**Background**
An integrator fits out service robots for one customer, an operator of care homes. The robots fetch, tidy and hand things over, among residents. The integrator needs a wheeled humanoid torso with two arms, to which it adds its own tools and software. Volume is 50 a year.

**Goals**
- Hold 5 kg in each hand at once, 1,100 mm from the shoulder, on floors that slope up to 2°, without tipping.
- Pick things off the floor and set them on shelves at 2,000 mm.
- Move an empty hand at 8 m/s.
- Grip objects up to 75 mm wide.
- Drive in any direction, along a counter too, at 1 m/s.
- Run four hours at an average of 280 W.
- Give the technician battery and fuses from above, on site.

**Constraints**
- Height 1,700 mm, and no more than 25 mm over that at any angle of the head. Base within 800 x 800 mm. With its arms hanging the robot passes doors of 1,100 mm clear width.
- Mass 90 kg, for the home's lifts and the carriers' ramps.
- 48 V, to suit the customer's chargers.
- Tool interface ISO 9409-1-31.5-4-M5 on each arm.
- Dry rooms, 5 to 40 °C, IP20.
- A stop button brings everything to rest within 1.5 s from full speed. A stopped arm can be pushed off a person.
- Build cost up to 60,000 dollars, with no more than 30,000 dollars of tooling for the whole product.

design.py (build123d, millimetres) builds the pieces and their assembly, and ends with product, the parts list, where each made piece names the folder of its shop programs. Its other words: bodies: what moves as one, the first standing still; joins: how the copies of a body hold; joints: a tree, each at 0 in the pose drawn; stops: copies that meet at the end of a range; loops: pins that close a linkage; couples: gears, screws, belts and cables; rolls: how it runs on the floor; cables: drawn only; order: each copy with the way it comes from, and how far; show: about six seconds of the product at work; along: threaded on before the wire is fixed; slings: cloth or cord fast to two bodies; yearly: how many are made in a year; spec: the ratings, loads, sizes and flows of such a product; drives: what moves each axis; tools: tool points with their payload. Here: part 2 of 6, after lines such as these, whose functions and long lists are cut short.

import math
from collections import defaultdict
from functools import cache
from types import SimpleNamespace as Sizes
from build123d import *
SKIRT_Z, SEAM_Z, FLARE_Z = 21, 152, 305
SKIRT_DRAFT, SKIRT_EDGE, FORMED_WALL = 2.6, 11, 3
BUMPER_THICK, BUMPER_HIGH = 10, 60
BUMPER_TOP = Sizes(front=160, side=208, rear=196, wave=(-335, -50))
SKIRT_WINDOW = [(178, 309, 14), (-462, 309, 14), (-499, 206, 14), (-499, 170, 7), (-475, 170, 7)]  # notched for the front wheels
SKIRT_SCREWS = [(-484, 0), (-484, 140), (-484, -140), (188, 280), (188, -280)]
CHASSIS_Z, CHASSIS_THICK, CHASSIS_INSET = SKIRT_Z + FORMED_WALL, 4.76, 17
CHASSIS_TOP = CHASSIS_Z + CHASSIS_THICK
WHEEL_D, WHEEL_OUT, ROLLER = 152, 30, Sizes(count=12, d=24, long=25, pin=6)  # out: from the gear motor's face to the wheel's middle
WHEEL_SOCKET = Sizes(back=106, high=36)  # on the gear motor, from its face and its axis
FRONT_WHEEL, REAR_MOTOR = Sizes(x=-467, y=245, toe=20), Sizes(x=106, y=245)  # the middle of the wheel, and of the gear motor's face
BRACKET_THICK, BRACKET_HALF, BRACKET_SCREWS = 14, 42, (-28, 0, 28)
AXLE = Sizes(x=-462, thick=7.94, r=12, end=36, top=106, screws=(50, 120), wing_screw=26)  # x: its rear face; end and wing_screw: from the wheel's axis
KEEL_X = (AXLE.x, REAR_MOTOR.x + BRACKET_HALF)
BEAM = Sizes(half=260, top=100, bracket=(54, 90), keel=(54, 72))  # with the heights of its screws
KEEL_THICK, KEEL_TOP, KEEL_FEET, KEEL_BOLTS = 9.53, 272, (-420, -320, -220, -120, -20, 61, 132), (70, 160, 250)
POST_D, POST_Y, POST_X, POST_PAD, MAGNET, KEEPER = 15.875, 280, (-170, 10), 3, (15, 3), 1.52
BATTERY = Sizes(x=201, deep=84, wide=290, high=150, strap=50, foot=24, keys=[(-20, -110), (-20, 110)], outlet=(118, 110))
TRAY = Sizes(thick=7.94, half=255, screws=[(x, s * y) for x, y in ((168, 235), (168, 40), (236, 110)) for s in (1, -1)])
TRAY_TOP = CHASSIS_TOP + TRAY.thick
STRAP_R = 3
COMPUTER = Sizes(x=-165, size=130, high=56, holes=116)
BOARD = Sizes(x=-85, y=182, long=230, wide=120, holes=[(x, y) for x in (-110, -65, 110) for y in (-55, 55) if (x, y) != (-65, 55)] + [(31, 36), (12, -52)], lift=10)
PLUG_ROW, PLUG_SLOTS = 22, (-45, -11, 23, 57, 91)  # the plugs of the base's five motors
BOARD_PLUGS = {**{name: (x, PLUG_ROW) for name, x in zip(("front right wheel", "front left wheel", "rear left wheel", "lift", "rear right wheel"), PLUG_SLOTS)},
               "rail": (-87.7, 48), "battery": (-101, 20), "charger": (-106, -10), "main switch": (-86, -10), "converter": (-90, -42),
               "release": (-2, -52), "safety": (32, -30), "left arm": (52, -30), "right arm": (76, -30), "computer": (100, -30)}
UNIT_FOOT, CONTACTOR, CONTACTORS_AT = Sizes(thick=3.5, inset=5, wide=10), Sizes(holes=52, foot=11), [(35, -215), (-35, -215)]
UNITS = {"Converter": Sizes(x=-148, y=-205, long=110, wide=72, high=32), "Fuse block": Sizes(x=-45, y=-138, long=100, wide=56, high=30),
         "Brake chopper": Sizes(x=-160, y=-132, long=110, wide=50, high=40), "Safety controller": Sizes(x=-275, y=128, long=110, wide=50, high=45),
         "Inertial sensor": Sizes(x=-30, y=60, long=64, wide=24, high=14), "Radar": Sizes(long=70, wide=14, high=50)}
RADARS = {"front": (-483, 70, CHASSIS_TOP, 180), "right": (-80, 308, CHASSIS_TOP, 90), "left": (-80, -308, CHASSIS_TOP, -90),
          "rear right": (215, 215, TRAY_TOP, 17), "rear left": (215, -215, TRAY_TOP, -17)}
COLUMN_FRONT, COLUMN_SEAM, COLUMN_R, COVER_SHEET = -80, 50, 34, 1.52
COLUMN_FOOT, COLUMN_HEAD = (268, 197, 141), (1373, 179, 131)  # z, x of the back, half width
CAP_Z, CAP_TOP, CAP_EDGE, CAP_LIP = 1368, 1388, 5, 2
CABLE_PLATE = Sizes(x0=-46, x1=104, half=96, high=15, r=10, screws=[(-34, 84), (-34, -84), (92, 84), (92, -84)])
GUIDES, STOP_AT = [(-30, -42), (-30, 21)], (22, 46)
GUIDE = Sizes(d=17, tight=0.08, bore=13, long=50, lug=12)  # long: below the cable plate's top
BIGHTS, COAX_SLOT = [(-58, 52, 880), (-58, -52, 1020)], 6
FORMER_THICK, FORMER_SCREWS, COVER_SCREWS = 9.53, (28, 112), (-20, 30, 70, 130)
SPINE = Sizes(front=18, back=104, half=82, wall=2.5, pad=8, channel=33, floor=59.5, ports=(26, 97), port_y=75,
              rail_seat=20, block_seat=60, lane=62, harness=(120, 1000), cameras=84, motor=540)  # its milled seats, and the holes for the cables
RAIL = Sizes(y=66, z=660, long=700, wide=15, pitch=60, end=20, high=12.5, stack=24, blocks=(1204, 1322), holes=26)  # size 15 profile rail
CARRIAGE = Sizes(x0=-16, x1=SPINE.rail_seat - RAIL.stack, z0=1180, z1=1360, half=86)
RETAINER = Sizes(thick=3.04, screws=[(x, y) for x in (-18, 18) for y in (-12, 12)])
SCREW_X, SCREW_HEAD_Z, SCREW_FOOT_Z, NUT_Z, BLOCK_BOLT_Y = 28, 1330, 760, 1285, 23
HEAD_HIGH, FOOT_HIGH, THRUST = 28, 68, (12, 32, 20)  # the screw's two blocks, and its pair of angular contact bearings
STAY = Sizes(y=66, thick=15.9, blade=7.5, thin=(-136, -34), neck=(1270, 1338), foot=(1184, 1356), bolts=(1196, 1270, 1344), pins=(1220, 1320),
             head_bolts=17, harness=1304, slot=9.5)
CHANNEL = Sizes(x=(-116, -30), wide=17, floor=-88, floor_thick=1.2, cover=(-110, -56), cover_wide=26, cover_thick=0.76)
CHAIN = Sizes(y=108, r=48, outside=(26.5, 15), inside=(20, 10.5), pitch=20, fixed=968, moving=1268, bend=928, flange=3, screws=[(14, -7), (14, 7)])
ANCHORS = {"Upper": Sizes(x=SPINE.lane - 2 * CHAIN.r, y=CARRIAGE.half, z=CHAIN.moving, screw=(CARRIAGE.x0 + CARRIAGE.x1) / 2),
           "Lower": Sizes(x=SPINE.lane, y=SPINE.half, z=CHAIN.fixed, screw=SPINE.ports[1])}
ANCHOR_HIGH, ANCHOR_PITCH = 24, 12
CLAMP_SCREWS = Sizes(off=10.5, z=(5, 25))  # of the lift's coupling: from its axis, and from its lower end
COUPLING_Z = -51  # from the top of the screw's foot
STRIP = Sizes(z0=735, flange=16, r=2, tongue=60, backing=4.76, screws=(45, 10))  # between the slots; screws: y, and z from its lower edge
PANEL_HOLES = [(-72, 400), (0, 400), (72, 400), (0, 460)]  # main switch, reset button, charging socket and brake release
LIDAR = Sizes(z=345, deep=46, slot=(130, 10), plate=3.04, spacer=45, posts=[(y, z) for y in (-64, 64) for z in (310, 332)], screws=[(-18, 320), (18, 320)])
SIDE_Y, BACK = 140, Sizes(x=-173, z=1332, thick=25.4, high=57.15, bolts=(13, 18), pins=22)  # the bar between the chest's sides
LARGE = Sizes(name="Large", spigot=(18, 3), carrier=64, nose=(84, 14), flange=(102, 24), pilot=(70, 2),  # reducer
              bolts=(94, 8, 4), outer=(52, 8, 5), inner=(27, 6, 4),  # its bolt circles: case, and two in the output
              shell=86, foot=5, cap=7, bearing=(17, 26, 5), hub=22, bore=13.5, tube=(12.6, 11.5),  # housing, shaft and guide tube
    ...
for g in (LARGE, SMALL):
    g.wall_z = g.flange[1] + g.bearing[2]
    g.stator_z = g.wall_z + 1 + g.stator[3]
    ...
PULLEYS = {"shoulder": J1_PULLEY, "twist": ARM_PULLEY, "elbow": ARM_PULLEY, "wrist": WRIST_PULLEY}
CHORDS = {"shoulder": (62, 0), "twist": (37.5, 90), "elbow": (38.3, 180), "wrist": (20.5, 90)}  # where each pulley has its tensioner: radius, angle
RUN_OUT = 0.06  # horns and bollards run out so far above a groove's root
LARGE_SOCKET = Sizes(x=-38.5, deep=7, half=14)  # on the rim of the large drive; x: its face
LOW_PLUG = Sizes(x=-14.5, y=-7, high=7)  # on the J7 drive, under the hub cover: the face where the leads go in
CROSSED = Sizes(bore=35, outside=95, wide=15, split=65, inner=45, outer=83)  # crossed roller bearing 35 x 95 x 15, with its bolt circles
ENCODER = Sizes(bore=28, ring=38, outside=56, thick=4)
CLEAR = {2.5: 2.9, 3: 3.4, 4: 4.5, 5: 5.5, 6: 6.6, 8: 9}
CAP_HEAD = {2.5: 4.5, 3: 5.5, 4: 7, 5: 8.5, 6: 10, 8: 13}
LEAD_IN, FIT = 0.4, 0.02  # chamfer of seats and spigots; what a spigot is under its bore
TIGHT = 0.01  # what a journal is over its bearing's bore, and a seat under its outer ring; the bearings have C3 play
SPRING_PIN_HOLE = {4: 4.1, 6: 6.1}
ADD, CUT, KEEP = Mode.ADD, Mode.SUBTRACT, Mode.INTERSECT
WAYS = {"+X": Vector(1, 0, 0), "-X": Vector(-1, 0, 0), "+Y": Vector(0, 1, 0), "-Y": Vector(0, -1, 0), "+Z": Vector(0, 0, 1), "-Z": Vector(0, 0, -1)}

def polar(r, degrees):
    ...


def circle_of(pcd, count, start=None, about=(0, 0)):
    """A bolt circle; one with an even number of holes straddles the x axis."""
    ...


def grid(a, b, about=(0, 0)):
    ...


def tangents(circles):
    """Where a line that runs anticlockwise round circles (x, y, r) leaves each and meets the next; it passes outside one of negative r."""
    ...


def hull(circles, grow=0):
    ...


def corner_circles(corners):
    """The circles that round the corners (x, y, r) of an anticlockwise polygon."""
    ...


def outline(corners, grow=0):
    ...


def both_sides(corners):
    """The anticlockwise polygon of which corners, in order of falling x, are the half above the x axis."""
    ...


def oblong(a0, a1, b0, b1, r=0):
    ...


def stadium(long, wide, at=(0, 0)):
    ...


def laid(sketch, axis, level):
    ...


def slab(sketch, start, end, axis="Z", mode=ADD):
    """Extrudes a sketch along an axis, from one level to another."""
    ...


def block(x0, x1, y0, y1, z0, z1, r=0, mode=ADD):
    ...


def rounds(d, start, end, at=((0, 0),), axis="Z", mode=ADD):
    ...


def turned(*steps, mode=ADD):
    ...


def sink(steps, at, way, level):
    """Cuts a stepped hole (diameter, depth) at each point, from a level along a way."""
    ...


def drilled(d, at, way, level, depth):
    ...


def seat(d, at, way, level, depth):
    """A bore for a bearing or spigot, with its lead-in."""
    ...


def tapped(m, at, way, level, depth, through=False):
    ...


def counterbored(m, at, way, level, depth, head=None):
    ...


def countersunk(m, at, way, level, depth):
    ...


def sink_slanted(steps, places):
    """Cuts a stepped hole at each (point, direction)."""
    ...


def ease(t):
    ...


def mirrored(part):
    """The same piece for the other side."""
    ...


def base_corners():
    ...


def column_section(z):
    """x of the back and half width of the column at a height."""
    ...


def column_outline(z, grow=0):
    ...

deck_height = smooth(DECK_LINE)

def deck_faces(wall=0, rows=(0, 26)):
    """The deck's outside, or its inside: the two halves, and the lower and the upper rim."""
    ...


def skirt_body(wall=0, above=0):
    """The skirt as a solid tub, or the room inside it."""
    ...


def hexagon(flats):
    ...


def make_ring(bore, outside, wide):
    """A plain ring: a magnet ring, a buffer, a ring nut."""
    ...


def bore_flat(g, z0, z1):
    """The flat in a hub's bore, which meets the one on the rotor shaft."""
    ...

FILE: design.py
def make_rotor(g):
    with BuildPart() as rotor:
        turned((g.hub, g.stator_z), (g.stator[1] - 1, g.stator_z), (g.stator[1] - 1, g.stator_z + g.stator[2]), (g.hub, g.stator_z + g.stator[2]))
        if g is LARGE:
            drilled(11, circle_of(37, 6), "+Z", g.stator_z, g.stator[2])
    return rotor.part


def make_brake_body(g):
    with BuildPart() as brake:
        (outside, _, disc), z = g.brake, g.drive_z - 4
        turned((g.ring + 0.2, g.brake_z), (outside, g.brake_z), (outside, g.drive_z), (g.ring + 0.2, g.drive_z), (g.ring + 0.2, z + 2.1), (disc + 0.2, z + 2.1),
               (disc + 0.2, z - 0.1), (g.ring + 0.2, z - 0.1))
        drilled(CLEAR[g.drive[2]], circle_of(g.drive[1], 3), "+Z", g.brake_z, g.brake[1])
    return brake.part


def make_brake_disc(g):
    with BuildPart() as disc:
        z = g.drive_z - 4
        turned((g.bearing[0] + 0.04, g.brake_z + 1), (g.ring, g.brake_z + 1), (g.ring, z), (g.brake[2], z), (g.brake[2], z + 2), (g.ring, z + 2),
               (g.ring, g.drive_z - 0.5), (g.bearing[0] + 0.04, g.drive_z - 0.5))
        bore_flat(g, g.brake_z + 1, g.drive_z - 0.5)
    return disc.part


def drive_socket(g):
    """Where the harness plugs into a servo drive."""
    return Vector(LARGE_SOCKET.x, 0, g.drive_z - 5) if g is LARGE else Vector(-17, 0, g.tail_z)


def make_servo_drive(g, low=False):
    """A round servo drive on its heat spreader, with the read heads of both encoders round its bore. The low one has its plug lying flat on the board."""
    with BuildPart() as drive:
        top = g.drive_z + 3
        turned((g.ring + 1, g.drive_z), (g.drive[0], g.drive_z), (g.drive[0], top), (g.ring + 5, top), (g.ring + 5, top + 4), (g.ring + 1, top + 4))
        drilled(CLEAR[g.drive[2]], circle_of(g.drive[1], 3), "+Z", g.drive_z, 3)
        for a in (40, 60, 80, 280, 300, 320):
            x, y = polar(g.drive[0] / 2 - 5, a)
            block(x - 2, x + 2, y - 2, y + 2, top, top + 2)  # the bridge's transistors
        if g is LARGE:
            block(LARGE_SOCKET.x, LARGE_SOCKET.x + LARGE_SOCKET.deep, -LARGE_SOCKET.half, LARGE_SOCKET.half, g.drive_z - 11, g.drive_z + 1)
        elif low:
            block(LOW_PLUG.x - 4, LOW_PLUG.x + 4, LOW_PLUG.y - 8, LOW_PLUG.y - 3, top, top + LOW_PLUG.high)
            block(LOW_PLUG.x - 3.5, LOW_PLUG.x + 3.5, LOW_PLUG.y - 3, LOW_PLUG.y, top + 0.5, top + LOW_PLUG.high - 0.5)
        else:
            block(-21, -13, -6, 6, top, g.tail_z)
    return drive.part


def make_guide_tube(g, longer=0):
    """Turns with the output: it carries the output encoder's ring, and keeps the harness off the rotor. Ground to its fit, it runs true within 0.15 mm."""
    with BuildPart() as tube:
        (outside, bore), start = g.tube, -g.spigot[1] - longer
        turned((bore, start), (outside, start), (outside, g.drive_z + 7), (bore, g.drive_z + 7))
    return tube.part


def make_motor_encoder_ring(g):
    return make_ring(g.bearing[0] + 0.04, g.ring, 3)


def make_output_encoder_ring(g):
    return make_ring(g.tube[0] + FIT, g.ring, 3)


def cord_groove(g, pitch, middle):
    """Corners of a rim's groove, in order of rising z."""
    half = g.cord
    return [(pitch + g.cord, middle - half), (pitch - g.cord, middle - half), (pitch - g.cord, middle + half), (pitch + g.cord, middle + half)]


def cord_hole(g, depth):
    """Takes a cord's plain end; its mouth is spotted with a drill as wide as the groove allows, and tumbled round."""
    d, mouth = round(1.4 * g.cord, 1), 2 * g.cord - 0.2
    return [(mouth, 0), (d, 0.3 * (mouth - d)), (d, depth)]


def make_drum(g, long=None):
    """z = 0 lies on the reducer's output. At the ends of a joint's range each cord still has one or two dead turns in the groove."""
    with BuildPart() as drum:
        (pitch, usual, _), (pcd, count, m) = g.drum, g.inner
        root, rim, long = pitch - g.cord, pitch + g.cord, long or usual
        turned((g.spigot[0], 0, LEAD_IN), (rim, 0), (rim, 1.5), (root, 1.5), (root, long - 1.5), (rim, long - 1.5), (rim, long),
               (g.spigot[0] - 5, long), (g.spigot[0] - 5, g.spigot[1] + 0.5), (g.spigot[0], g.spigot[1] + 0.5))
        counterbored(m, circle_of(pcd, count), "-Z", long, long, head=long - 2 * m)
        ends = ((1, g.spigot[1] + g.cord), (-1, long - 1.5 - g.cord))  # one cord starts from each end of the groove; its knot lies in the bore
        sink_slanted(cord_hole(g, root / 2), [(Vector(side * root / 2, 0, z), Vector(-side, 0, 0)) for side, z in ends])
    return drum.part


def motor_seat(g, at, way, level, thick):
    """In a bracket: the bore for a reducer's nose, entered along way, and its ring of tapped holes."""
    seat(g.nose[0], [at], way, level, thick)
    tapped(g.bolts[2], circle_of(*g.bolts[:2], about=at), way, level, thick, through=True)


def crossed_seat(at, way, level, depth):
    """In a plate: the pocket of a crossed roller bearing, with the joint encoder's bore in its floor."""
    sink([(CROSSED.outside + 2 * LEAD_IN, 0), (CROSSED.outside, LEAD_IN), (CROSSED.outside, depth), (70, depth), (70, depth + 1), (ENCODER.outside, depth + 1),
          (ENCODER.outside, depth + 6)], [at], way, level)
    tapped(4, circle_of(CROSSED.outer, 8, about=at), way, level + WAYS[way].dot(Vector(1, 1, 1)) * depth, 6, through=True)


def bollard_notch(g, pulley, middle, face):
    """Opposite the tensioner: a notch from the open face down to the groove's middle, round a bollard that touches the groove's root.

    One leg of the eye runs on along the root and the other comes back to it over a round horn, so the cord meets no edge."""
    root, (horn, along) = (PULLEYS[pulley] - g.cord) / 2 + RUN_OUT, g.horn
    angle, post = math.degrees(along / root), root - g.bollard
    side = [(*polar(root + g.lane / 2, angle + math.degrees(3 / root)), g.lane / 2), (*polar(root - horn, angle), -horn)]
    notch = hull([(root + 25, 0, 1), *side, (post, 0, g.bollard + g.lane), *((x, -y, r) for x, y, r in side[::-1])])
    slab(Rot(0, 0, CHORDS[pulley][1] + 180) * (notch - Pos(post, 0) * Face(Wire.make_circle(g.bollard))), middle, face, mode=CUT)


def chord_place(pulley, middle):
    """The middle of a pulley's tensioner; x runs along the chord."""
    radius, angle = CHORDS[pulley]
    return Rot(0, 0, angle - 90) * Pos(0, radius, middle)


def tensioner_seat(g, pulley, middle, z0, z1):
    """A window in a pulley, on a hole along a chord: the cord comes in from one end of it, and the screw from the other."""
    (long, wide, r), (m, _, head), far = g.window, g.jack, 60
    slab(chord_place(pulley, 0) * oblong(-long / 2, long / 2, -wide / 2, wide / 2, r), z0, z1, mode=CUT)
    chord = Plane(chord_place(pulley, middle))
    steps = [(CAP_HEAD[m] + 0.5, 0), (CAP_HEAD[m] + 0.5, far - head), (CLEAR[m], far - head), (CLEAR[m], far)]
    sink_slanted(steps, [(chord.origin + chord.x_dir * s * far, -s * chord.x_dir) for s in (1, -1)])
    # a horn rounds each mouth into the groove
    root, horn, lane = (PULLEYS[pulley] - g.cord) / 2 + RUN_OUT, g.horn[0], g.lane / 2
    y = CHORDS[pulley][0] - steps[0][0] / 2 - horn
    x = math.sqrt((root - horn) ** 2 - y * y)
    end = (Vector(x, y).normalized() * (root + lane)).rotate(Axis.Z, -math.degrees(2 / root))
    mouth = hull([(x - 1, y + horn + 25, lane), (x - 1, y + horn + lane + 0.3, lane), (x, y, -horn), (end.X, end.Y, lane), (end.X + 15, end.Y + 15, lane)])
    for side in (mouth, mouth.mirror(Plane.YZ)):
        slab(Rot(0, 0, CHORDS[pulley][1] - 90) * side, middle - steps[0][0] / 2 - 0.1, z1, mode=CUT)


def make_tensioner(g):
    """A clevis: a pin is pressed through it and the cord's eye. A screw draws it along the window, 8 mm in the large size and 3.5 in the small."""
    (long, wide, slot), (pin, _, edge) = g.slider, g.eye_pin
    deep = edge + pin / 2 + g.cord
    with BuildPart() as slider:
        block(-long / 2, long / 2, -wide / 2, wide / 2, -wide / 2, wide / 2)
        block(-long, deep - long / 2, -wide, wide, -slot / 2, slot / 2, mode=CUT)
        tapped(g.jack[0], [(0, 0)], "-X", long / 2, long - deep, through=True)
        drilled(pin - 0.02, [(edge - long / 2, 0)], "-Z", wide / 2, wide)
    return slider.part


# ================================================================ base
def skirt_window():
    return outline(both_sides(SKIRT_WINDOW))


def make_skirt():
    with BuildPart() as skirt:
        add(skirt_body())
        add(skirt_body(FORMED_WALL, 1), mode=CUT)
        slab(skirt_window(), SKIRT_Z, SKIRT_Z + SKIRT_EDGE + 1, mode=CUT)
        drilled(CLEAR[4], SKIRT_SCREWS, "+Z", SKIRT_Z, FORMED_WALL)
    return skirt.part


def make_deck():
    (outside, outer_rims), (inside, inner_rims) = deck_faces(), deck_faces(FORMED_WALL)
    edges = [Face(outer, [inner]) for outer, inner in zip(outer_rims, inner_rims)]
    with BuildPart() as deck:
        add(Solid(Shell([*outside, *inside, *edges])).fix())
    return deck.part


def bumper_runs():
    """The bumper's inner face, from the middle of the rear round the right side to the middle of the front: its corner circles, and its straight runs."""
    circles = [(x, y, r - 0.8) for x, y, r in corner_circles(base_corners())]
    runs = tangents(circles)
    return circles[:3], [(Vector(runs[-1][1].X, 0.5), runs[-1][1]), runs[0], runs[1], (runs[2][0], Vector(runs[2][0].X, 0.5))]


def bumper_top(run, distance):
    """Height of the bumper's upper edge so far along one of its straight runs."""
    a, b = bumper_runs()[1][run]
    if run == 2:
        return BUMPER_TOP.front + (BUMPER_TOP.side - BUMPER_TOP.front) * ease((a.X - distance - BUMPER_TOP.wave[0]) / (BUMPER_TOP.wave[1] - BUMPER_TOP.wave[0]))
    return (BUMPER_TOP.rear, BUMPER_TOP.rear + (BUMPER_TOP.side - BUMPER_TOP.rear) * distance / (b - a).length, 0, BUMPER_TOP.front)[run]


def make_bumper():
    """A strip of foam rubber over the seam; it rises in a wave toward the rear."""
    circles, runs = bumper_runs()
    with BuildPart() as bumper:
        for k, (a, b) in enumerate(runs):
            long, along = (b - a).length, (b - a).normalized()
            out = along.cross(Vector(0, 0, 1))
            edge = lambda s, down: a + along * s + Vector(0, 0, bumper_top(k, s) - down)
            if k == 2:
                s0, s1 = (a.X - x for x in BUMPER_TOP.wave[::-1])
                sides = [[Edge.make_line(edge(0, d), edge(s0, d)),
                          Edge.make_bezier(edge(s0, d), edge(s0, d) + along * (s1 - s0) / 3, edge(s1, d) - along * (s1 - s0) / 3, edge(s1, d)),
                          Edge.make_line(edge(s1, d), edge(long, d))] for d in (0, BUMPER_HIGH)]
            else:
                sides = [[Edge.make_line(edge(0, d), edge(long, d))] for d in (0, BUMPER_HIGH)]
            extrude(Face(Wire([*sides[0], *sides[1], *(Edge.make_line(edge(s, 0), edge(s, BUMPER_HIGH)) for s in (0, long))])), amount=BUMPER_THICK, dir=out)
            if k < 3:
                end = Face(Wire.make_polygon([edge(long, 0), edge(long, 0) + out * BUMPER_THICK, edge(long, BUMPER_HIGH) + out * BUMPER_THICK,
                                              edge(long, BUMPER_HIGH)]))
                revolve(end, Axis((*circles[k][:2], 0), (0, 0, 1)), along.get_angle(runs[k + 1][1] - runs[k + 1][0]))
    return bumper.part


def make_left_bumper():
    return mirrored(make_bumper())


def toed(along, out, s=1):
    """A place in plan, from the middle of a front wheel's motor's face: along the axle plate's wing, and out toward the wheel."""
    p = Vector(FRONT_WHEEL.x, FRONT_WHEEL.y) + Vector(WHEEL_OUT - out, along).rotate(Axis.Z, -FRONT_WHEEL.toe)
    return round(p.X, 3), s * round(p.Y, 3)


def unit_screws(long):
    return [(s * (long / 2 - UNIT_FOOT.inset), 0) for s in (1, -1)]


def radar_place(name):
    *at, way = RADARS[name]
    return Pos(*at) * Rot(0, 0, way + 90)


def radar_feet(level):
    places = [(radar_place(name) * Pos(*p)).position for name in RADARS for p in unit_screws(UNITS["Radar"].long)]
    return [(round(p.X, 2), round(p.Y, 2)) for p in places if abs(p.Z - level) < 0.01]


KEEL_Y = SPINE.half + KEEL_THICK / 2
AXLE_BEND = (AXLE.x - toed(0, 0)[0]) / math.sin(math.radians(FRONT_WHEEL.toe))  # along the wing, to where its rear face meets that of the middle
KEEL_SCREWS = [(x, s * KEEL_Y) for x in KEEL_FEET for s in (1, -1)]
SPINE_PORTS = [(x, s * SPINE.port_y) for x in SPINE.ports for s in (1, -1)]
BRACKET_FEET = [(REAR_MOTOR.x + dx, s * (REAR_MOTOR.y + BRACKET_THICK / 2)) for s in (1, -1) for dx in BRACKET_SCREWS]
AXLE_FEET = [p for s in (1, -1) for p in (*((AXLE.x - AXLE.thick / 2, s * y) for y in AXLE.screws), toed(AXLE.wing_screw, AXLE.thick / 2, s))]
POST_FEET = [(x, s * POST_Y) for x in POST_X for s in (1, -1)]
STRAP_FEET = [(BATTERY.x + dx, s * (BATTERY.wide / 2 + BATTERY.foot - 8)) for s in (1, -1) for dx in (-13, 13)]
COMPUTER_FEET = grid(COMPUTER.holes, COMPUTER.holes, (COMPUTER.x, 0))
CONTACTOR_FEET = [(x + s * CONTACTOR.holes / 2, y) for x, y in CONTACTORS_AT for s in (1, -1)]
BATTERY_KEYS = [(BATTERY.x + x, y) for x, y in BATTERY.keys]
UNIT_FEET = [(u.x + dx, u.y) for name, u in UNITS.items() if name != "Radar" for dx, _ in unit_screws(u.long)] + radar_feet(CHASSIS_TOP)
WHEEL_PILOT, WHEEL_SCREWS = 40, circle_of(52, 4)
KEEL_ENDS = [(s * KEEL_Y, z) for s in (1, -1) for z in BEAM.keel]
BEAM_SCREWS = [*KEEL_ENDS, *((s * (REAR_MOTOR.y + BRACKET_THICK / 2), z) for s in (1, -1) for z in BEAM.bracket)]
BOARD_FEET = [(BOARD.x + x, BOARD.y + y) for x, y in BOARD.holes]


def make_chassis():
    with BuildPart() as chassis:
        slab(outline(base_corners(), -CHASSIS_INSET), 0, CHASSIS_THICK)
        for s in (1, -1):
            front = AXLE.thick + 4
            bay = [(-500, s * 164, 1), (AXLE.x - front, s * 164, 5), (*toed(AXLE_BEND - 2, front, s), 8), (*toed(160, front, s), 1), (-500, s * 400, 1)]
            slab(outline(bay[::s]), 0, CHASSIS_THICK, mode=CUT)  # wheel bays
            block(REAR_MOTOR.x - 74, 180, *sorted((s * (REAR_MOTOR.y + BRACKET_THICK + 2), s * 400)), 0, CHASSIS_THICK, 8, CUT)
            for x0, x1, y0, y1 in ((-155, -6, 250, 294), (-406, -322, 166, 302), (-306, -212, 166, 302), (72, 140, 102, 232)):  # air comes in through the windows
                block(x0, x1, *sorted((s * y0, s * y1)), 0, CHASSIS_THICK, 14, CUT)
            block(178, 212, *sorted((s * 124, s * 222)), 0, CHASSIS_THICK, 14, CUT)
        for window in ((-450, -364, -72, 72), (-350, -238, -72, 72), (-346, -228, -156, -102), (-212, -118, -72, 72), (-92, 8, -72, 40), (36, 88, -66, 66), (112, 146, -72, 72),
                       (178, 226, -98, 98), (-186, -62, 136, 230), (-44, 56, 136, 212), (-194, -122, -236, -104), (-78, -12, -192, -104), (14, 58, -192, -102)):
            block(*window, 0, CHASSIS_THICK, 14, CUT)
        drilled(CLEAR[6], [*SPINE_PORTS, *BRACKET_FEET], "+Z", 0, CHASSIS_THICK)
        drilled(CLEAR[5], [*KEEL_SCREWS, *POST_FEET], "+Z", 0, CHASSIS_THICK)
        countersunk(5, TRAY.screws, "+Z", 0, CHASSIS_THICK)
        drilled(CLEAR[4], AXLE_FEET, "+Z", 0, CHASSIS_THICK)
        tapped(4, [*SKIRT_SCREWS, *COMPUTER_FEET, *CONTACTOR_FEET, *UNIT_FEET], "+Z", 0, CHASSIS_THICK, through=True)
        tapped(3, BOARD_FEET, "+Z", 0, CHASSIS_THICK, through=True)
    return chassis.part


def make_battery_tray():
    """Like the cross beam it is of steel: with the battery, the two are the counterweight to the arms."""
    with BuildPart() as tray:
        slab(outline(base_corners(), -CHASSIS_INSET) & oblong(KEEL_X[1] + KEEL_THICK + 1, 300, -TRAY.half, TRAY.half), 0, TRAY.thick)
        fillet(tray.edges().filter_by(Axis.Z).filter_by(lambda e: abs(e.center().Y) > TRAY.half - 1), 6)
        drilled(CAP_HEAD[5] + 0.5, BATTERY_KEYS, "+Z", 0, TRAY.thick)
        tapped(5, TRAY.screws, "+Z", 0, TRAY.thick, through=True)
        tapped(4, [*STRAP_FEET, *radar_feet(TRAY_TOP)], "+Z", 0, TRAY.thick, through=True)
    return tray.part


def make_keel():
    """One of two ribs that tie the spine to the chassis; drawn flat, with y upward."""
    with BuildPart() as keel:
        front, rear = KEEL_X
        slab(outline([(front, CHASSIS_TOP, 2), (rear, CHASSIS_TOP, 2), (rear, BEAM.top, 20), (124, KEEL_TOP, 4), (12, KEEL_TOP, 4), (-26, 134, 50), (front, 82, 4)]),
             0, KEEL_THICK)
        for x0, x1, z0, z1 in ((-338, -226, 70, 87), (-212, -126, 89, 102), (-112, 4, 104, 122)):
            slab(outline([(x0, 52, 7), (x1, 52, 8), (x1, z1, 8), (x0, z0, 7)]), 0, KEEL_THICK, mode=CUT)
        block(42, 81, 56, 236, 0, KEEL_THICK, 14, CUT)
        slab(outline([(112, 92, 7), (135, 92, 7), (119, 214, 3), (112, 214, 3)]), 0, KEEL_THICK, mode=CUT)
        drilled(CLEAR[6], [(x, z) for x in SPINE.ports for z in KEEL_BOLTS], "+Z", 0, KEEL_THICK)
        tapped(5, [(x, KEEL_THICK / 2) for x in KEEL_FEET], "+Y", CHASSIS_TOP, 13)
        for way, x in zip(("+X", "-X"), KEEL_X):
            tapped(5, [(z, KEEL_THICK / 2) for z in BEAM.keel], way, x, 12)
        tapped(5, [(x, KEEL_THICK / 2) for x in FORMER_SCREWS], "-Y", KEEL_TOP, 12)
    return keel.part


def make_cross_beam():
    """Carries the keels' rear ends on the two wheel brackets; drawn flat, with y upward."""
    with BuildPart() as beam:
        block(-BEAM.half, BEAM.half, CHASSIS_TOP, BEAM.top, 0, KEEL_THICK, 2)
        for s in (1, -1):
            slab(stadium(130, 26, (s * 170, (CHASSIS_TOP + BEAM.top) / 2)), 0, KEEL_THICK, mode=CUT)
        countersunk(5, BEAM_SCREWS, "-Z", KEEL_THICK, KEEL_THICK)
    return beam.part


def axle_windows():
    """In the axle plate's middle, seen along x."""
    return [oblong(y0, y1, CHASSIS_TOP + 18, AXLE.top - 13, 12) for y0, y1 in ((-72, -5), (5, 72))]


def wheel_face(s):
    """A front wheel's motor's face: z toward the wheel, y upward."""
    return Plane((*toed(0, 0, s), WHEEL_D / 2), x_dir=Vector(0, -1).rotate(Axis.Z, -s * FRONT_WHEEL.toe), z_dir=Vector(-1, 0).rotate(Axis.Z, -s * FRONT_WHEEL.toe))


def make_axle_plate():
    """Carries the keels' front ends; its two wings are bent back by the toe, and each holds a wheel's motor."""
    a, spread = AXLE, AXLE.thick * math.tan(math.radians(FRONT_WHEEL.toe / 2))
    side = lambda s: [(*toed(AXLE_BEND, 0, s), a.r), toed(a.end, 0, s), toed(a.end, a.thick, s), (*toed(AXLE_BEND - spread, a.thick, s), a.r + a.thick)]
    with BuildPart() as plate:
        slab(outline([*side(1), *side(-1)[::-1]]), CHASSIS_TOP, a.top)
        for window in axle_windows():
            slab(window, a.x - a.thick, a.x, "X", CUT)
        for face in (wheel_face(1), wheel_face(-1)):
            sink_slanted([(WHEEL_PILOT + 0.3, -1), (WHEEL_PILOT + 0.3, a.thick + 1)], [(face.origin, face.z_dir)])
            sink_slanted([(CLEAR[5], -1), (CLEAR[5], a.thick + 1)], [(face.from_local_coords(p), face.z_dir) for p in WHEEL_SCREWS])
        drilled(CLEAR[5], KEEL_ENDS, "-X", a.x, a.thick)
        tapped(4, AXLE_FEET, "+Z", CHASSIS_TOP, 9)
    return plate.part


def make_wheel_bracket():
    """About the wheel's axle: y is upward, z outward from the motor's face."""
    with BuildPart() as bracket:
        foot = CHASSIS_TOP - WHEEL_D / 2
        x, top = BRACKET_HALF - 3, BEAM.top - WHEEL_D / 2 - 3
        slab(hull([(-x, foot + 3, 3), (x, foot + 3, 3), (x, top, 3), (0, 0, 35), (-x, top, 3)]), 0, BRACKET_THICK)
        for way, s in (("+X", -1), ("-X", 1)):  # the cross beam comes on either edge
            tapped(5, [(z - WHEEL_D / 2, BRACKET_THICK / 2) for z in BEAM.bracket], way, s * BRACKET_HALF, 12)
        seat(WHEEL_PILOT, [(0, 0)], "+Z", 0, BRACKET_THICK)
        counterbored(5, WHEEL_SCREWS, "-Z", BRACKET_THICK, BRACKET_THICK, head=BRACKET_THICK - AXLE.thick)
        tapped(6, [(x, BRACKET_THICK / 2) for x in BRACKET_SCREWS], "+Y", foot, 13)
    return bracket.part


def make_wheel_motor():
    with BuildPart() as motor:
        turned((0, -122), (56, -122, 2), (56, -56), (60, -56), (60, 0), (WHEEL_PILOT - FIT, 0), (WHEEL_PILOT - FIT, 4, 0.5), (18.1, 4), (18.1, -30), (0, -30))
        block(-9, 9, 22, WHEEL_SOCKET.high, -WHEEL_SOCKET.back - 10, 10 - WHEEL_SOCKET.back, 3)
        drilled(5, WHEEL_SCREWS, "-Z", 0, 10)
    return motor.part

def make_wheel_shaft():
    with BuildPart() as shaft:
        shoulder = WHEEL_OUT - ROLLER.d / 2
        turned((0, -29.9), (18, -29.9), (18, shoulder), (14, shoulder), (14, WHEEL_OUT + 7.5, 0.5), (0, WHEEL_OUT + 7.5))
        block(5, 8.9, -2.5, 2.5, shoulder + 2, WHEEL_OUT + 6)  # key
        drilled(5, [(0, 0)], "-Z", WHEEL_OUT + 7.5, 14)
    return shaft.part


def roller_places():
    """The first roller is the one on the floor; z runs along each one's pin."""
    return [Rot(0, 0, 360 * k / ROLLER.count) * Pos(0, (ROLLER.d - WHEEL_D) / 2, WHEEL_OUT) * Rot(0, 90, 0) for k in range(ROLLER.count)]


def make_wheel_hub():
    """An omni wheel without its rollers, which turn on pins between its spokes."""
    m, r, half = WHEEL_OUT, ROLLER.d / 2, ROLLER.long / 2 + 0.2
    with BuildPart() as hub:
        turned((14.03, m - r), (36, m - r), (36, m - 6), (WHEEL_D - 12, m - 6), (WHEEL_D - 12, m + 6), (36, m + 6), (36, m + 11), (CLEAR[5], m + 11),
               (CLEAR[5], m + 8), (14.03, m + 8))
        block(5, 9.1, -2.52, 2.52, m - r, m + 8, mode=CUT)
        add([at * Box(30, ROLLER.d + 1, 2 * half, mode=Mode.PRIVATE) for at in roller_places()], mode=CUT)
        add([at * Cylinder(ROLLER.pin / 2, 2 * half + 2, mode=Mode.PRIVATE) for at in roller_places()])
    return hub.part


def make_wheel_roller():
    half, r, bore = ROLLER.long / 2, ROLLER.d / 2, ROLLER.pin / 2 + 0.03
    end = r - WHEEL_D / 2 + math.sqrt(WHEEL_D**2 / 4 - half**2)
    with BuildPart() as roller:
        with BuildSketch(Plane.XZ):
            with BuildLine():
                ThreePointArc((end, -half), (r, 0), (end, half))
                Polyline((end, half), (bore, half), (bore, -half), (end, -half))
            make_face()
        revolve(axis=Axis.Z)
    return roller.part


def post_top(x):
    """Where a post ends under its magnet, keeper and pad, and the deck's slope there."""
    slope = math.atan((deck_height(x + 8) - deck_height(x - 8)) / 16)
    return deck_height(x) - (FORMED_WALL + POST_PAD - 0.7 + KEEPER + MAGNET[1]) / math.cos(slope), round(math.degrees(slope), 1)


def make_deck_post(x):
    top, slope = post_top(x)
    with BuildPart() as post:
        rounds(POST_D, 0, top - CHASSIS_TOP + 10)
        split(bisect_by=Plane((0, 0, top - CHASSIS_TOP), z_dir=Vector(0, 0, 1).rotate(Axis.Y, -slope)), keep=Keep.BOTTOM)
        tapped(5, [(0, 0)], "+Z", 0, 10)
    return post.part


def make_post_pad():
    with BuildPart() as pad:
        rounds(POST_D, 0, POST_PAD)
    return pad.part


def make_keeper():
    """Bonded under the deck by its pad; the magnet on a post holds it down."""
    with BuildPart() as keeper:
        rounds(POST_D + 6, 0, KEEPER)
    return keeper.part


def make_battery():
    with BuildPart() as battery:
        block(-BATTERY.deep / 2, BATTERY.deep / 2, -BATTERY.wide / 2, BATTERY.wide / 2, 0, BATTERY.high)
        fillet(battery.edges().filter_by(Axis.X), 6)
        y, z = BATTERY.outlet
        for s, half in ((-1, 16), (1, 9)):  # the main outlet on the left, the auxiliary one on the right
            block(-BATTERY.deep / 2 - 8, -BATTERY.deep / 2, s * y - half, s * y + half, z - 9, z + 9, 2)
        drilled(5, BATTERY.keys, "+Z", 0, 10)
    return battery.part


def make_battery_strap():
    t, half, high, r = COVER_SHEET, BATTERY.wide / 2 + 0.3, BATTERY.high, STRAP_R
    with BuildPart() as strap:
        side = [(half + BATTERY.foot, 0), (half + BATTERY.foot, t), (half + t, t, r), (half + t, high + t, r + t)]
        under = [(-half, 0, r + t), (-half, high, r), (half, high, r), (half, 0, r + t)]
        slab(outline([*side, *((-y, *rest) for y, *rest in side[::-1]), *under]), -BATTERY.strap / 2, BATTERY.strap / 2, "X")
        drilled(CLEAR[4], [(x - BATTERY.x, y) for x, y in STRAP_FEET], "+Z", 0, t)
    return strap.part


def make_computer():
    with BuildPart() as computer:
        half = COMPUTER.size / 2
        block(-half, half, -half, half, 0, COMPUTER.high, 8)
        for y in range(-50, 51, 10):
            block(-half, half, y - 2.5, y + 2.5, COMPUTER.high - 14, COMPUTER.high, mode=CUT)  # fins
        for x, y in grid(COMPUTER.size, COMPUTER.size):  # its four feet
            block(x - 13, x + 13, y - 13, y + 13, UNIT_FOOT.thick, COMPUTER.high, 5, CUT)
        drilled(CLEAR[4], grid(COMPUTER.holes, COMPUTER.holes), "+Z", 0, UNIT_FOOT.thick)
    return computer.part


def make_contactor():
    with BuildPart() as contactor:
        block(-32, 32, -12, 12, 0, CONTACTOR.foot, 6)
        rounds(40, 0, 56)
        rounds(8, 56, 66, [(-10, 0), (10, 0)])
        drilled(CLEAR[4], [(s * CONTACTOR.holes / 2, 0) for s in (1, -1)], "+Z", 0, CONTACTOR.foot)
    return contactor.part


def make_unit(name):
    """An electric unit in its case; its terminals are on top."""
    u = UNITS[name]
    with BuildPart() as unit:
        block(-u.long / 2, u.long / 2, -u.wide / 2, u.wide / 2, 0, u.high, 3)
        for s in (1, -1):
            half = UNIT_FOOT.wide / 2
            block(*sorted((s * (u.long / 2 - 2 * UNIT_FOOT.inset), s * u.long)), -half, half, UNIT_FOOT.thick, u.high, 4, CUT)
        drilled(CLEAR[4], unit_screws(u.long), "+Z", 0, UNIT_FOOT.thick)
    return unit.part


def make_power_board():
    with BuildPart() as board:
        block(-BOARD.long / 2, BOARD.long / 2, -BOARD.wide / 2, BOARD.wide / 2, 0, 1.6)
        drilled(3.2, BOARD.holes, "+Z", 0, 1.6)
        drilled(3, [(x + dx, PLUG_ROW + 3.17) for x in PLUG_SLOTS for dx in (-13.72, 13.72)], "+Z", 0, 1.6)  # pegs of the Mega-Fit plugs
        drilled(1.02, [(BOARD_PLUGS["safety"][0] + dx, BOARD_PLUGS["safety"][1] - 2.44) for dx in (-7.5, 7.5)], "+Z", 0, 1.6)  # and of the Micro-Fit
    return board.part


# ================================================================ column and lift
RAIL_HOLES = [RAIL.z + RAIL.end + k * RAIL.pitch for k in range(int((RAIL.long - 2 * RAIL.end) / RAIL.pitch) + 1)]
BLOCK_HOLES = [p for s in (1, -1) for z in RAIL.blocks for p in grid(RAIL.holes, RAIL.holes, (s * RAIL.y, z))]
STAY_FOOT_BOLTS, STAY_FOOT_PINS = ([(s * STAY.y, z) for s in (1, -1) for z in heights] for heights in (STAY.bolts, STAY.pins))
STAY_BOLTS = [(s * STAY.y, BACK.z + dz) for s in (1, -1) for dz in (-STAY.head_bolts, STAY.head_bolts)]
STAY_PINS = [(s * STAY.y, BACK.z) for s in (1, -1)]
BLADE_Y = STAY.y + (STAY.thick - STAY.blade) / 2
CHANNEL_Y = BLADE_Y + (CHANNEL.floor_thick - CHANNEL.cover_thick) / 2
ANCHOR_SCREWS = {end: [(a.screw, a.z - (ANCHOR_HIGH + s * ANCHOR_PITCH) / 2) for s in (1, -1)] for end, a in ANCHORS.items()}
STRIP_SCREWS, BACKING_SCREWS = ([(s * STRIP.screws[0], STRIP.z0 + up * STRIP.screws[1]) for s in (1, -1)] for up in (1, -1))
NUT_BOLTS = grid(44, 16, (0, NUT_Z + 15))
HEAD_BOLTS, FOOT_BOLTS = grid(2 * BLOCK_BOLT_Y, 13, (0, HEAD_HIGH / 2)), [(s * BLOCK_BOLT_Y, -9) for s in (1, -1)]
BLOCK_BOLTS = [(y, level + z) for level, bolts in ((SCREW_HEAD_Z, HEAD_BOLTS), (SCREW_FOOT_Z, FOOT_BOLTS)) for y, z in bolts]


def spine_section():
    """Outline and void of the extrusion."""
    f, b, h, w, c = SPINE.front, SPINE.back, SPINE.half, SPINE.wall, SPINE.channel
    outside = both_sides([(b, h, 2), (f, h, 2), (f, c, 1), (SPINE.floor, c, 1)])
    void = both_sides([(b - w, h - 14, 2), (b - 14, h - 14, 2), (b - 14, h - w, 2), (f + 15, h - w, 2), (f + 15, h - 14, 2), (f + SPINE.pad + 2, h - 14, 1),
                       (f + SPINE.pad + 2, RAIL.y - 5, 2), (f + w, RAIL.y - 12, 2), (f + w, c + w, 2),
                       (SPINE.floor + SPINE.pad + 1, c + w, 2), (SPINE.floor + SPINE.pad + 1, BLOCK_BOLT_Y - 6, 2), (SPINE.floor + w, BLOCK_BOLT_Y - 6, 2)])
    return outline(outside), outline(void)


def make_spine():
    outside, void = spine_section()
    with BuildPart() as spine:
        slab(outside, CHASSIS_TOP, CAP_Z)
        slab(void, CHASSIS_TOP, CAP_Z, mode=CUT)
        tapped(6, SPINE_PORTS, "+Z", CHASSIS_TOP, 13)
        tapped(6, SPINE_PORTS, "-Z", CAP_Z, 13)
        for s in (1, -1):
            tapped(6, [(x, z) for x in SPINE.ports for z in KEEL_BOLTS], "-Y" if s > 0 else "+Y", s * SPINE.half, 12)
        # One set-up mills the seats of both rails and both blocks. The right rail lies against its seat's edge; the left is set by the carriage.
        for s, play in ((1, 0), (-1, 0.5)):
            slab(oblong(*sorted((s * (RAIL.y - RAIL.wide / 2 - play), s * 120)), RAIL.z - 12, CAP_Z + 20, 10), SPINE.front, SPINE.rail_seat, "X", CUT)
        for z0, z1 in ((SCREW_FOOT_Z - FOOT_HIGH - 18, SCREW_FOOT_Z + 10), (SCREW_HEAD_Z - 10, CAP_Z + 20)):
            slab(oblong(1.5 - SPINE.channel, SPINE.channel - 1.5, z0, z1, 10), SPINE.floor, SPINE.block_seat, "X", CUT)
        tapped(4, [(s * RAIL.y, z) for s in (1, -1) for z in RAIL_HOLES], "+X", SPINE.rail_seat, 10)
        tapped(6, BLOCK_BOLTS, "+X", SPINE.floor, SPINE.pad + 1, through=True)
        tapped(3, LIDAR.posts, "+X", SPINE.front, 6)
        drilled(16, [(0, SPINE.cameras), (0, SPINE.motor)], "+X", SPINE.floor, SPINE.wall)
        for s in (1, -1):
            tapped(4, ANCHOR_SCREWS["Lower"], "-Y" if s > 0 else "+Y", s * SPINE.half, 9)
            # the harness goes in at the foot, and out to its energy chain
            drilled(24, [(SPINE.lane, z) for z in SPINE.harness], "-Y" if s > 0 else "+Y", s * SPINE.half, SPINE.wall)
    return spine.part


def cover_screws():
    """The covers' screws, which the deck's flare hides: their places (x, z), and the column's half width there."""
    z = KEEL_TOP + FORMER_THICK / 2
    return [(x, z) for x in COVER_SCREWS], column_section(z)[1]


def make_former():
    """The ring that the column's covers are screwed to."""
    places, half = cover_screws()
    with BuildPart() as former:
        slab(column_outline(KEEL_TOP + FORMER_THICK, -COVER_SHEET - 0.05), 0, FORMER_THICK)
        block(-71, 187, -SPINE.half - 0.5, SPINE.half + 0.5, 0, FORMER_THICK, 2, CUT)
        for s in (1, -1):
            block(-66, 180, *sorted((s * 94, s * 124)), 0, FORMER_THICK, 14, CUT)
            tapped(4, [(x, FORMER_THICK / 2) for x, _ in places], "-Y" if s > 0 else "+Y", s * (half - COVER_SHEET), 10)
        drilled(CLEAR[5], [(x, s * KEEL_Y) for x in FORMER_SCREWS for s in (1, -1)], "+Z", 0, FORMER_THICK)
    return former.part


def column_openings():
    """In the front cover: the notch for the stays and the strip between them, the lidar's slit, and the holes for screws, switches and socket."""
    half = BLADE_Y + STAY.slot / 2
    holes = [Face(Wire.make_circle(d / 2, Plane((y, z, 0)))) for d, places in ((22.3, PANEL_HOLES), (CLEAR[4], BACKING_SCREWS)) for y, z in places]
    return [oblong(-half, half, STRIP.z0, COLUMN_HEAD[0] + 10, 2), stadium(*LIDAR.slot, (0, LIDAR.z)), *holes]


def make_column_cover(side):
    """The front (-1) or rear (1) half of the column's skin."""
    places, half = cover_screws()
    with BuildPart() as cover:
        loft([laid(column_outline(z), "Z", z) for z in (COLUMN_FOOT[0], COLUMN_HEAD[0])], ruled=True)
        if side < 0:
            for opening in column_openings():
                slab(opening, COLUMN_FRONT - 1, COLUMN_FRONT + 3, "X", CUT)
        loft([laid(column_outline(z, -COVER_SHEET), "Z", z) for z in (COLUMN_FOOT[0] - 1, COLUMN_HEAD[0] + 1)], ruled=True, mode=CUT)
        block(*sorted((COLUMN_SEAM + 0.25 * side, 400 * side)), -200, 200, 0, 1500, mode=KEEP)
        rounds(CLEAR[4], -200, 200, places, "Y", CUT)
    return cover.part


def make_service_strip():
    """Stands between the two slots, with its tongue in the cap. With its two screws out it comes away downward, and lays screw, nut and rails open."""
    t, half, r, x = COVER_SHEET, BLADE_Y - STAY.slot / 2, STRIP.r, COLUMN_FRONT
    with BuildPart() as strip:
        slab(outline(both_sides([(x + STRIP.flange, half - t), (x + STRIP.flange, half), (x, half, r + t)])[:-1]
                     + [(x + STRIP.flange, t - half), (x + t, t - half, r), (x + t, half - t, r)]), STRIP.z0 + 0.5, CAP_Z - 1)
        block(x, x + t, -STRIP.tongue, STRIP.tongue, CAP_Z - 1, COLUMN_HEAD[0])
        drilled(CLEAR[4], STRIP_SCREWS, "+X", x, t)
    return strip.part


def make_backing_plate():
    """Behind the joint of front cover and service strip."""
    with BuildPart() as plate:
        (y, z), x = STRIP.screws, COLUMN_FRONT + COVER_SHEET
        slab(oblong(-y - 8, y + 8, STRIP.z0 - z - 7, STRIP.z0 + z + 7, 4), x, x + STRIP.backing, "X")
        tapped(4, [*STRIP_SCREWS, *BACKING_SCREWS], "+X", x, STRIP.backing, through=True)
    return plate.part


def make_lidar_plate():
    with BuildPart() as plate:
        (y, z), x = LIDAR.posts[-1], SPINE.front - LIDAR.spacer
        slab(oblong(-y - 5, y + 5, LIDAR.posts[0][1] - 5, z + 5, 4), x - LIDAR.plate, x, "X")
        drilled(CLEAR[3], [*LIDAR.posts, *LIDAR.screws], "-X", x, LIDAR.plate)
    return plate.part


def make_lidar():
    """x = 0 is its back, z = 0 the plane that it scans."""
    with BuildPart() as lidar:
        block(-LIDAR.deep, 0, -25, 25, -40, -10, 4)
        rounds(42, -10, 10, [(-LIDAR.deep / 2, 0)])
        drilled(3, [(y, z - LIDAR.z) for y, z in LIDAR.screws], "-X", 0, 6)
    return lidar.part


def lug(wall, x, y):
    """Stands out from a pocket's front wall, round a hole."""
    r = GUIDE.lug
    return Pos(0, y) * outline(both_sides([(x + r, r, 11), (wall, r, 7), (wall, r + 8), (wall - 1, r + 8)]))


def make_column_cap():
    with BuildPart() as cap:
        slab(column_outline(COLUMN_HEAD[0], CAP_LIP), CAP_Z, CAP_TOP)
        fillet(cap.edges().group_by(Axis.Z)[-1], CAP_EDGE)
        slab(column_outline(COLUMN_HEAD[0], 0.5) - column_outline(COLUMN_HEAD[0], -2.5), CAP_Z, COLUMN_HEAD[0] + 0.5, mode=CUT)  # takes the covers' upper edges
        with BuildSketch() as pocket:  # it leaves a rib on each side of the spine
            add(column_outline(COLUMN_HEAD[0], -6))
            for s in (1, -1):
                add(oblong(-42, 106, *sorted((s * 68, s * 90)), 8), mode=CUT)
        slab(pocket.sketch, CAP_Z, CAP_TOP - 3, mode=CUT)
        block(CABLE_PLATE.x0 + 4, 95, -68, 68, CAP_Z, CAP_TOP, 10, CUT)
        for x, y, _ in BIGHTS:  # the seat of a cable bush, and the coaxial cable's way out of it
            slab(lug(COLUMN_FRONT + 6, x, y), CAP_Z, CAP_TOP - 3)
            drilled(15, [(x, y)], "+Z", CAP_Z, CAP_TOP - 3 - CAP_Z)
            block(x - COAX_SLOT / 2, x + COAX_SLOT / 2, *sorted((y, y - math.copysign(GUIDE.lug + 1, y))), CAP_Z, CAP_TOP - 3, mode=CUT)
        counterbored(6, SPINE_PORTS, "-Z", CAP_TOP, CAP_TOP - CAP_Z, head=10)
        tapped(4, CABLE_PLATE.screws, "-Z", CAP_TOP, 10)
    return cap.part


def make_cable_plate():
    p = CABLE_PLATE
    with BuildPart() as plate:
        block(p.x0, p.x1, -p.half, p.half, 0, p.high, p.r)
        fillet(plate.edges().group_by(Axis.Z)[-1], 3)
        block(p.x0 + 3, p.x1 - 3, 20 - p.half, p.half - 20, 0, p.high - 4, 7, CUT)
        block(p.x0 + 20, p.x1 - 20, 3 - p.half, p.half - 3, 0, p.high - 4, 7, CUT)
        for x, y in GUIDES:
            slab(lug(p.x0 + 3, x, y), 0, p.high - 4)
        counterbored(4, p.screws, "-Z", p.high, p.high, head=7)
        seat(GUIDE.d, GUIDES, "-Z", p.high, p.high)
        drilled(22.3, [STOP_AT], "-Z", p.high, 4)
    return plate.part


def make_cable_guide():
    """A camera's cable slides through it; it is long, so that the bent cable doesn't jam. z = 0 is the cable plate's top."""
    g, high = GUIDE, CABLE_PLATE.high
    with BuildPart() as guide:
        turned((g.bore, -g.long, LEAD_IN), (g.d - 0.4, -g.long, LEAD_IN), (g.d - 0.4, -high - 1), (g.d + g.tight, -high), (g.d + g.tight, 0),
               (21, 0), (21, 3, 0.6), (17, 3), (17, 9), (19, 9), (19, 12, 0.6), (g.bore + 2, 12, LEAD_IN), (g.bore, 6))
    return guide.part


def make_stop_button():
    """For a 22 mm hole; z = 0 is the panel's face."""
    with BuildPart() as button:
        turned((0, -30), (22, -30), (22, 0), (27, 0), (27, 2), (20, 2), (20, 3), (28, 3), (28, 8, 2), (0, 8))
    return button.part


def make_panel_part():
    """A round rocker switch, a push button or a charging socket, which snaps into a 22 mm hole; z = 0 is the panel's face. The raised deck passes over its rim."""
    with BuildPart() as part:
        turned((0, -26), (21, -26), (21, -8), (23.1, -COVER_SHEET - 0.1), (22.1, -COVER_SHEET - 0.1), (22.1, 0), (27, 0), (27, 1.2, 0.6), (18, 1.2), (18, 0.4),
               (0, 0.4))
    return part.part


def make_rail():
    with BuildPart() as rail:
        slab(outline(both_sides([(0, 7.5), (-4, 7.5), (-6, 5.5), (-8, 7.5), (-RAIL.high, 7.5)])), 0, RAIL.long)
        sink([(7.5, 0), (7.5, 5.3), (CLEAR[4], 5.3), (CLEAR[4], RAIL.high)], [(0, z - RAIL.z) for z in RAIL_HOLES], "+X", -RAIL.high)
    return rail.part


def make_rail_block():
    with BuildPart() as runner:
        block(-RAIL.stack, -4.2, -17, 17, -28, 28, 1)
        slab(outline(both_sides([(0, 7.55), (-4, 7.55), (-6, 5.55), (-8, 7.55), (-RAIL.high - 0.05, 7.55)])), -28, 28, mode=CUT)
        drilled(4, grid(RAIL.holes, RAIL.holes), "+X", -RAIL.stack, 6)
    return runner.part


def make_carriage():
    c = CARRIAGE
    with BuildPart() as carriage:
        slab(oblong(-c.half, c.half, c.z0, c.z1, 6), c.x0, c.x1, "X")
        for z0, z1 in ((c.z0 + 10, NUT_Z - 4), (NUT_Z + 34, c.z1 - 10)):
            slab(oblong(-45, 45, z0, z1, 12), c.x0, c.x1, "X", CUT)
        counterbored(4, BLOCK_HOLES, "+X", c.x0, c.x1 - c.x0, head=5)
        counterbored(5, NUT_BOLTS, "+X", c.x0, c.x1 - c.x0)
        counterbored(6, STAY_FOOT_BOLTS, "-X", c.x1, c.x1 - c.x0)
        drilled(SPRING_PIN_HOLE[6], STAY_FOOT_PINS, "+X", c.x0, c.x1 - c.x0)
        for s in (1, -1):
            tapped(4, ANCHOR_SCREWS["Upper"], "-Y" if s > 0 else "+Y", s * c.half, 9)
    return carriage.part


def make_chain_anchor(end):
    """A shelf for one end of an energy chain, the same either way up; about the chain's middle, with y outward."""
    a, half = ANCHORS[end], ANCHOR_HIGH / 2
    x, wall, screws = a.screw - a.x, a.y - CHAIN.y, [(a.screw - a.x, s * ANCHOR_PITCH / 2) for s in (1, -1)]
    with BuildPart() as anchor:
        block(CHAIN.outside[1] / 2 + 0.2, 19.5, wall, CHAIN.outside[0] / 2, -half, half, 1)
        block(15, x + 6, wall, wall + 8, -half, half, 1)
        drilled(CLEAR[4], screws, "+Y", wall, 8)
        drilled(2.3, CHAIN.screws, "+Z", -half, ANCHOR_HIGH)
    return anchor.part


def make_energy_chain():
    """As it hangs with the lift at the top; y = 0 is its middle. Each end bracket clamps the cores. The links are drawn as one duct"""
    c, (front, rear) = CHAIN, (a.x for a in ANCHORS.values())
    middle = (front + rear) / 2

    def run(high):
        u = lambda r, top: outline([(middle - r, c.bend - r, r - 0.01), (middle + r, c.bend - r, r - 0.01), (middle + r, top), (middle - r, top)])
        return u(c.r + high / 2, c.moving + c.flange) - u(c.r - high / 2, c.moving + 10) - oblong(middle, 200, c.fixed + c.flange, 1400)
    with BuildPart() as chain:
        slab(run(c.outside[1]), -c.outside[0] / 2, c.outside[0] / 2, "Y")
        for a in ANCHORS.values():
            block(a.x, a.x + 19, -c.outside[0] / 2, c.outside[0] / 2, a.z, a.z + c.flange)
            drilled(3.2, [(a.x + x, y) for x, y in c.screws], "+Z", a.z, c.flange)
            for z in range(c.bend + 5, a.z - ANCHOR_HIGH, c.pitch):  # the gaps between the links' cross bars
                block(a.x - 10, a.x + 10, -c.inside[0] / 2, c.inside[0] / 2, z, z + c.pitch / 2, mode=CUT)
        slab(run(c.inside[1]), -c.inside[0] / 2, c.inside[0] / 2, "Y", CUT)
    return chain.part


def make_nut_block():
    """About the screw's axis, from the nut's flange up."""
    with BuildPart() as holder:
        block(CARRIAGE.x1 - SCREW_X, 22, -28, 28, 0, 30, 3)
        seat(28, [(0, 0)], "+Z", 0, 30)
        tapped(5, circle_of(38, 4), "+Z", 0, 11)
        tapped(5, [(y, z - NUT_Z) for y, z in NUT_BOLTS], "+X", CARRIAGE.x1 - SCREW_X, 11)
    return holder.part


def make_screw_head():
    """The screw hangs from the pair of angular contact bearings in this block."""
    with BuildPart() as head:
        block(-30, SPINE.block_seat - SCREW_X, -30, 30, 0, HEAD_HIGH, 3)
        seat(THRUST[1] - TIGHT, [(0, 0)], "-Z", HEAD_HIGH, THRUST[2])
        drilled(24, [(0, 0)], "-Z", HEAD_HIGH, HEAD_HIGH)
        counterbored(6, HEAD_BOLTS, "+X", -30, 62, head=10)
        tapped(4, RETAINER.screws, "-Z", HEAD_HIGH, 8.5)
    return head.part


def make_bearing_retainer():
    """Holds the outer rings of the screw's upper bearings down."""
    with BuildPart() as retainer:
        block(-25, 25, -19, 19, 0, RETAINER.thick, 5)
        drilled(26, [(0, 0)], "+Z", 0, RETAINER.thick)
        drilled(CLEAR[4], RETAINER.screws, "+Z", 0, RETAINER.thick)
    return retainer.part


def make_screw_foot():
    """Holds the screw's lower bearing, and the motor under the coupling."""
    with BuildPart() as foot:
        block(-30, SPINE.block_seat - SCREW_X, -30, 30, -FOOT_HIGH, 0, 3)
        seat(28 + FIT, [(0, 0)], "+Z", -18, 9)  # the outer ring floats here, greased; the angular contact pair locates the screw
        seat(50, [(0, 0)], "+Z", -FOOT_HIGH, FOOT_HIGH - 18)
        drilled(21, [(0, 0)], "-Z", 0, 20)
        drilled(8, [(CLAMP_SCREWS.off, COUPLING_Z + z) for z in CLAMP_SCREWS.z], "+X", -30, 11)  # a straight key reaches each of the coupling's screws
        tapped(5, circle_of(70, 4), "+Z", -FOOT_HIGH, 11)
        counterbored(6, FOOT_BOLTS, "+X", -30, 62, head=10)
    return foot.part


def make_ball_screw():
    with BuildPart() as screw:
        low, seated = SCREW_FOOT_Z - 10, SCREW_HEAD_Z + HEAD_HIGH
        turned((0, low - 24), (12 + TIGHT, low - 24, 0.5), (12 + TIGHT, low), (16, low), (16, seated - THRUST[2]), (12, seated - THRUST[2]),
               (12, seated + 8, 0.5), (0, seated + 8))
    return screw.part


def make_lock_nut():
    with BuildPart() as nut:
        turned((12, 0), (16.5, 0), (16.5, 1), (22, 1), (22, 8, 0.5), (12, 8))
    return nut.part


def make_ball_nut():
    with BuildPart() as nut:
        turned((16.1, -10), (48, -10), (48, 0), (28 - FIT, 0), (28 - FIT, 30, 0.5), (16.1, 30))
        block(-20, 20, -30, 30, -10, 30, mode=KEEP)
        drilled(CLEAR[5], circle_of(38, 4), "+Z", -10, 10)
    return nut.part


def make_lift_motor():
    with BuildPart() as motor:
        block(-30, 30, -30, 30, -7, 0, 3)
        slab(outline(both_sides([(30, 12.5), (12.5, 30), (-12.5, 30), (-30, 12.5)])), -125, -7)
        rounds(50 - FIT, 0, 3)
        drilled(CLEAR[5], circle_of(70, 4), "-Z", 0, 7)
        drilled(14.1, [(0, 0)], "-Z", 3, 60)
    return motor.part


def make_lift_shaft():
    """The shaft of a 400 W servo motor with a 60 mm flange: 14 mm, ending 30 mm from the face."""
    with BuildPart() as shaft:
        rounds(14, -56.9, 30)
    return shaft.part


def make_coupling():
    with BuildPart() as coupling:
        turned((14, 0), (30, 0), (30, 10), (27, 10), (27, 20), (30, 20), (30, 30), (12, 30), (12, 15), (14, 15))
        heads = [(CLAMP_SCREWS.off, z) for z in CLAMP_SCREWS.z]
        drilled(6, heads, "+X", -15, 11)
        rounds(CAP_HEAD[3], -7, -4, heads, "X")
        for y, z in heads:
            slab(Pos(y, z) * hexagon(2.5), -7, -5, "X", CUT)
            block(-0.5, 0.5, 0, 15, z - 5, z + 5, mode=CUT)
    return coupling.part


def channel_cover(grow=0):
    c = CHANNEL
    return oblong(c.cover[0] - grow, c.cover[1] + grow, STAY.harness - c.cover_wide / 2 - grow, STAY.harness + c.cover_wide / 2 + grow, 5 + grow)


def make_stay_cover():
    """y = 0 is its middle."""
    with BuildPart() as cover:
        slab(channel_cover(), -CHANNEL.cover_thick / 2, CHANNEL.cover_thick / 2, "Y")
    return cover.part
